**Product**
A gooseneck punch for press brakes: the upper tool that folds sheet metal into a V-die, shaped to clear a flange that was bent earlier.

**Who needs it and why**
- Sheet metal shops that make channels, trays and enclosures.
- The last bend often fails because the first flange strikes the tool.

**What it must do**
- Bend mild steel 0.8 to 1.5 mm thick, tensile strength up to 400 MPa, to 90° after up to 3° of springback.
- Close a channel 25 mm wide inside with a first flange 45 mm high, and one 15 mm wide with a flange 35 mm high.
- Keep a margin of 1.5 against permanent bending at the heaviest of these bends.
- Hold its nose radius within 0.05 mm for 100,000 bends.
- Never shatter near the operator.

**What it must fit**
- Euro clamp: tang 13 mm wide and 30 mm high, bend line 7 mm behind the tang's rear face. The holder's underside behind the tang takes the press force.
- The clamp's safety lip, on the operator's side: groove 8 to 9 mm high, 3 mm deep, upper wall 17 mm below the tang's top. The tool must not drop when the clamp is loose.
- V-dies of 85° or less, opening about eight sheet thicknesses, 6 to 12 mm.
- Users' other tools: working height 85 mm within 0.02 mm, in 150 mm lengths that butt end to end.

**Limits**
- At most 3 kg, for lifting with one hand.
- At most 50 mm front to back, for tool cabinets.
- Indoor use, with zinc dust, scale and oil; months in storage.

**Business**
- 400 a year.
- Middle price: cost matters, but accuracy sells it.
- We are a toolmaking firm with sawing, turning, milling, spark erosion, grinding and heat treatment. Suppliers offer bar, forgings, drawn sections, castings and coatings.

**Design reasoning**

## What the bend asks of the tool

The heaviest bend is 1.5 mm sheet over a 12 mm opening. The usual air-bending formula gives 1.42 × 400 × 1.5² / 12 = 107 N per mm of length. I rate the tool at 120 kN/m, which is 120 × 150 = 18,000 N on one segment.

Springback of 3° means bending to 87°. An 88° tip gets in the way of that. An 85° tip leaves 5° and suits the 85° dies.

The nose must not set the inside radius of the bend. In air bending that radius is about a sixth of the opening, so at least 1 mm here. A nose of R0.6 stays below it.

## Where the first flange goes

With the sheet folded to 85°, each leg stands 47.5° above level. The end of the 45 mm flange then lies 45 × 0.737 − 25 × 0.676 = 16.3 mm in front of the bend line. The tool must be hollow there.

| Option | Result |
|---|---|
| Straight punch below the shoulder | The flange strikes it before the bend is closed |
| Throat wall 15 mm from the bend line | The flange end needs 16.3 mm: strikes |
| **Throat wall 22 mm from the bend line** | 5.7 mm free; total depth 6 + 22 + 17 = 45 mm |
| Throat wall 30 mm from the bend line | With the same web, 53 mm deep: too big for the cabinet, and a longer lever on the blade |

I take 22 mm. The spare room covers flanges that are not quite square.

## A blade squeezed between two legs of the sheet

From the throat wall, a blade runs down and back to the bend line. Sheet limits it on both sides.

- **In front**, the second leg swings up to 47.5°. The blade's back is therefore parallel to the front flank of the tip, and set 0.34 mm behind it, measured square.
- **Behind**, the flange of the 15 mm channel passes about 4 mm from the throat floor. Thickening the whole blade into the throat by 5 mm would make it strike.

The throat floor leans 39° from upright against 42.5° for the back, so the blade thickens upward from about 5.4 mm at the step to 7.1 mm at its root. The root is the weakest place in the tool:

- Lever from the bend line to the middle of the section: 23.5 mm.
- Moment per mm of length: 120 × 23.5 = 2,820 N·mm.
- Bending stress: 6 × 2,820 / 7.1² = 336 MPa.
- With about 12 MPa of direct compression, this gives about 350 MPa on the throat side and 325 MPa of tension on the back.

A 5 mm root with the same lever would see 6 × 2,820 / 5² = 677 MPa, above the 650 MPa yield of the steel chosen below.

The throat corners have R5, which softens the notch and is a stock cutter radius. I estimate a local peak of 460 MPa there. Because the long bar cannot spread sideways, that equals about 410 MPa von Mises.

## Carrying the force up to the holder

The web is 17 mm thick, and its middle lies 30.5 mm from the bend line. It sees 6 × 120 × 30.5 / 17² + 120 / 17 = 83 MPa.

The throat roof slopes at 30°, so the head grows from 10 mm at the rear to about 26 mm at the web, where its bending is greatest.

The shoulder is 13 mm wide with a 1 mm chamfer. Its flat runs from 7 mm in front of the bend line to 5 mm behind it. The press force therefore rises inside the seat and does not tip the tang in the clamp. Pressure is 18,000 / (12 × 150) = 10 MPa.

The ledge in front of the tang carries nothing. It ends in a 5 mm chamfer.

## Hanging, seating and centring

The tang follows the clamp: 13 by 30 mm, with its rear face 7 mm in front of the bend line. The groove is 8.5 mm high and 3 mm deep, and runs out at both ends so that the segment slides in from the side. Its upper wall hangs on the lip.

At the foot of the tang's rear face is a relief 0.2 mm deep and 4.5 mm high. The grinding wheel runs out there and the holder's edge stands free, so shoulder and tang both seat fully.

## A hard nose on a tough body

| Option | Result |
|---|---|
| Hard tool steel throughout | Wears well, but a cracked blade can shatter near the operator |
| Screwed-on hard tip | Joint and screws must fit in a blade about 5 mm thick |
| **Tough alloy steel, tip alone hardened** | Yield of 650 MPa or more in the blade, hard skin where the sheet rubs |

The body is 42CrMo4, bought quenched and tempered at about 30 HRC. The lowest 4 mm is induction hardened 1.5 mm deep and tempered to 56 HRC. The tip is 6.9 mm wide at the top of that zone, so a tough core about 3 mm wide remains.

An upright land of 1 mm above the rear flank replaces a 98.5° edge with two blunter ones, which suits the quench. The step at the front flank starts 7.4 mm above the nose, clear of the hard zone. It lets the wheel grind the flank without touching the blade.

## Making 400 a year

Forging dies or a drawn section would have to be paid off over 400 pieces a year, and the fitting faces would still need milling and grinding. The section is 45 by 115 mm, so it fits inside flat bar of about 50 by 120 mm.

| Piece or feature | Material | Process | What it asks of the shape |
|---|---|---|---|
| Punch, blank | 42CrMo4 +QT flat bar | Sawn | Section inside a stock bar |
| Front, ledge, groove, tang top | same | Milled, set-up 1, bar flat | Groove wider than its cutter |
| Rear, shoulder, relief, throat, rear flank | same | Milled, set-up 2, on the front face | R5 corners; the uncut corner of the bar still backs the blade |
| Blade's back, front flank | same | Milled, set-up 3, on an angle plate | Back and flank parallel; R5 at the step |
| Whole bar | same | Stress relieved at 500 °C | Grinding stock on the fitting faces |
| Tip | same | Induction hardened, then tempered | No knife edge |
| Tang, shoulder, flanks, nose, ends | same | Ground | Relief and raised flank for the wheel |

Tang and shoulder are ground in one holding. The nose is then ground from those two faces, with segments butted in a row so that their heights match. The end edges are broken by 0.3 mm. A film of oil protects against rust; a thick coat would spoil the fit.

## Bought parts and fitting to the machine

Only the bar is bought. There is nothing to assemble.

On the press, the user slides the segment onto the lip, butts the next one against it, seats both lightly in the die so that the shoulders meet the holder, and then tightens the clamp.

## Check against the brief

| Target | Verdict |
|---|---|
| 90° after 3° of springback | Met: the tip leaves 5° |
| 25 × 45 mm channel | Met: 5.7 mm to the throat wall |
| 15 × 35 mm channel | Met: about 4 mm to the throat floor |
| Margin of 1.5 against permanent bending | To be tested; estimate 650 / 410 = 1.6 at the full rating |
| Nose radius over 100,000 bends | To be tested |
| No shattering | To be tested by overload; the core is left tough for this |
| Euro clamp and safety lip | Met: tang 13 × 30 mm, bend line at 7 mm, groove 8.5 × 3 mm, its upper wall 17 mm below the top |
| V-dies of 85° or less, 6 to 12 mm | Met by air bending; the die must be deep enough for the set angle |
| Height 85 mm within 0.02 mm | Nominal met; tolerance to be tested on ground segments |
| 150 mm lengths that butt | Met: plain, square ends |
| At most 3 kg | Met: 1,950 mm² × 150 mm × 7.85 g/cm³ = 2.3 kg |
| At most 50 mm front to back | Met: 45 mm |
| Storage and workshop dirt | To be tested; relies on the user renewing the oil |
| Middle price | Not costed |

I accept these weak spots:

- The blade's root limits the whole tool. Sheet of 2 mm over a 16 mm opening would need 142 kN/m and is not allowed.
- The broken end edges also cross the nose, so a joint between segments can leave a faint mark in soft sheet.
- Only clamp friction stops a segment from sliding along.
- Regrinding shortens the working height, so worn segments must be reground as a set.

design.py (build123d, millimetres) builds the pieces and their assembly, and ends with product, the parts list, where each made piece names the folder of its shop programs. Its other words: bodies: what moves as one, the first standing still; order: each copy with the way it comes from, and how far; stands: false if it is held, hung or bolted down; mounted: what a wall, door or bench holds; part_of: the larger machine; yearly: how many are made in a year; spec: the ratings, loads, sizes and flows of such a product.

FILE: design.py
"""Gooseneck press brake punch with a Euro tang. The nose lies on the Y axis; the front is -X."""
from math import radians, sin, tan

from build123d import *


LENGTH = 150
HEIGHT = 85  # nose to shoulder
TIP_ANGLE = 85
NOSE_R = 0.6
RATED_KN_PER_M = 120

# Euro punch tang: goes into the Euro clamp, whose safety lip stands in the groove
TANG_W = 13
TANG_H = 30
BEND_LINE = 7  # behind the tang's rear face
SHOULDER_W = 13
GROOVE_DROP = 17  # from the tang's top to the wall that the punch hangs by
GROOVE_H = 8.5
GROOVE_DEPTH = 3
RELIEF_H, RELIEF_DEPTH = 4.5, 0.2  # the wheel runs out here, so that the holder's edge seats

# Body and throat
SHOULDER_H = 10
WEB = 17
THROAT_DEPTH = 22  # from the bend line
THROAT_R = 5
ROOF_ANGLE = 30  # from level
FLOOR_ANGLE = 39  # from upright; the blade's back is parallel to the front flank
CORE_HRC = 30  # +QT bar as sold: yield 650 MPa or more, against 410 (von Mises) in the blade's root

# Tip
FRONT_FLANK = 7  # ahead of the bend line
REAR_FLANK = 3  # behind it
FLANK_STEP = 0.5  # sets the ground front flank proud of the blade
STEP_RAMP = 0.5  # the step leans forward by this, and blends into the blade
LAND = 1  # blunts the edge above the rear flank
TIP_HRC, HARD_DEPTH, HARD_HEIGHT = 56, 1.5, 4  # hardened and tempered skin on nose and flanks

# Edges
LEDGE_CHAMFER = 5
EDGE_CHAMFER = 1
END_CHAMFER = 0.3

# Faces, worked out
TANG_REAR = -BEND_LINE
TANG_FRONT = TANG_REAR - TANG_W
REAR = TANG_REAR + SHOULDER_W
WALL = -THROAT_DEPTH
FRONT = WALL - WEB
TOP = HEIGHT + TANG_H
GROOVE_TOP = TOP - GROOVE_DROP

# Corners of the section as (x, z), from where the flanks meet, up the throat and then up the front
HALF_TIP = radians(TIP_ANGLE / 2)
APEX = (0, NOSE_R - NOSE_R / sin(HALF_TIP))
LAND_FOOT = (REAR_FLANK, APEX[1] + REAR_FLANK / tan(HALF_TIP))
LAND_TOP = (LAND_FOOT[0], LAND_FOOT[1] + LAND)
WALL_FOOT = (WALL, LAND_TOP[1] + (LAND_TOP[0] - WALL) / tan(radians(FLOOR_ANGLE)))
EAVE = (REAR, HEIGHT - SHOULDER_H)
WALL_TOP = (WALL, EAVE[1] - (REAR - WALL) * tan(radians(ROOF_ANGLE)))
STEP_FOOT = (-FRONT_FLANK, APEX[1] + FRONT_FLANK / tan(HALF_TIP))
STEP_TOP = (STEP_FOOT[0] - STEP_RAMP, STEP_FOOT[1] + FLANK_STEP + STEP_RAMP / tan(HALF_TIP))
KNEE = (FRONT, STEP_TOP[1] + (STEP_TOP[0] - FRONT) / tan(HALF_TIP))


def corners(sketch, *places):
    """The sketch's vertices at these places."""
    return [sketch.vertices().sort_by_distance(place)[0] for place in places]


def make_punch():
    with BuildPart() as punch:
        # Body, throat and blade
        with BuildSketch(Plane.XZ) as body:
            Polygon(APEX, LAND_FOOT, LAND_TOP, WALL_FOOT, WALL_TOP, EAVE, (REAR, HEIGHT),
                    (FRONT, HEIGHT), KNEE, STEP_TOP, STEP_FOOT, align=None)
            fillet(corners(body, APEX), NOSE_R)
            fillet(corners(body, WALL_FOOT, WALL_TOP, STEP_TOP), THROAT_R)
            chamfer(corners(body, (FRONT, HEIGHT)), LEDGE_CHAMFER)
            chamfer(corners(body, (REAR, HEIGHT)), EDGE_CHAMFER)
        extrude(amount=LENGTH / 2, both=True)

        # Tang
        with BuildSketch(Plane.XZ) as tang:
            with Locations((TANG_FRONT, HEIGHT)):
                Rectangle(TANG_W, TANG_H, align=Align.MIN)
            chamfer(tang.vertices().group_by(Axis.Y)[-1], EDGE_CHAMFER)
        extrude(amount=LENGTH / 2, both=True)

        # Safety groove
        with BuildSketch(Plane.XZ):
            with Locations((TANG_FRONT, GROOVE_TOP)):
                Rectangle(GROOVE_DEPTH, GROOVE_H, align=(Align.MIN, Align.MAX))
        extrude(amount=LENGTH / 2, both=True, mode=Mode.SUBTRACT)

        # Grinding relief at the foot of the tang's rear face
        with BuildSketch(Plane.XZ):
            with Locations((TANG_REAR, HEIGHT)):
                Rectangle(RELIEF_DEPTH, RELIEF_H, align=(Align.MAX, Align.MIN))
        extrude(amount=LENGTH / 2, both=True, mode=Mode.SUBTRACT)

        # Edges broken round both ends
        chamfer(punch.faces().filter_by(Axis.Y).edges(), END_CHAMFER)
    return punch.part


if __name__ == "__main__":
    assembly = Compound(children=[
        Location((0, 0, 0)) * make_punch(),  # Punch-1
    ])

product = {
    "name": "Gooseneck press brake punch",
    "yearly": 400,
    "part_of": "press brake",
    "pieces": {"Punch": {"folder": "punch", "material": "alloy steel 42CrMo4", "finish": "steel"}},
    "bodies": {"punch": ["Punch-1"]},
    "order": [{"put": ["Punch-1"]}],
    "stands": False,
    "mounted": ["Punch-1"],  # by tang and shoulder, in the press brake's clamp
    "spec": {
        "size": [REAR - FRONT, LENGTH, TOP],
        "grams": 2300,
        "mates": [["Punch-1", "Euro punch"]],
        # The rated load is spread along the whole nose, and stated at its middle
        "loads": [{"on": "Punch-1", "newtons": RATED_KN_PER_M * LENGTH, "way": [0, 0, 1], "at": [0, 0, 0]}],
    },
}
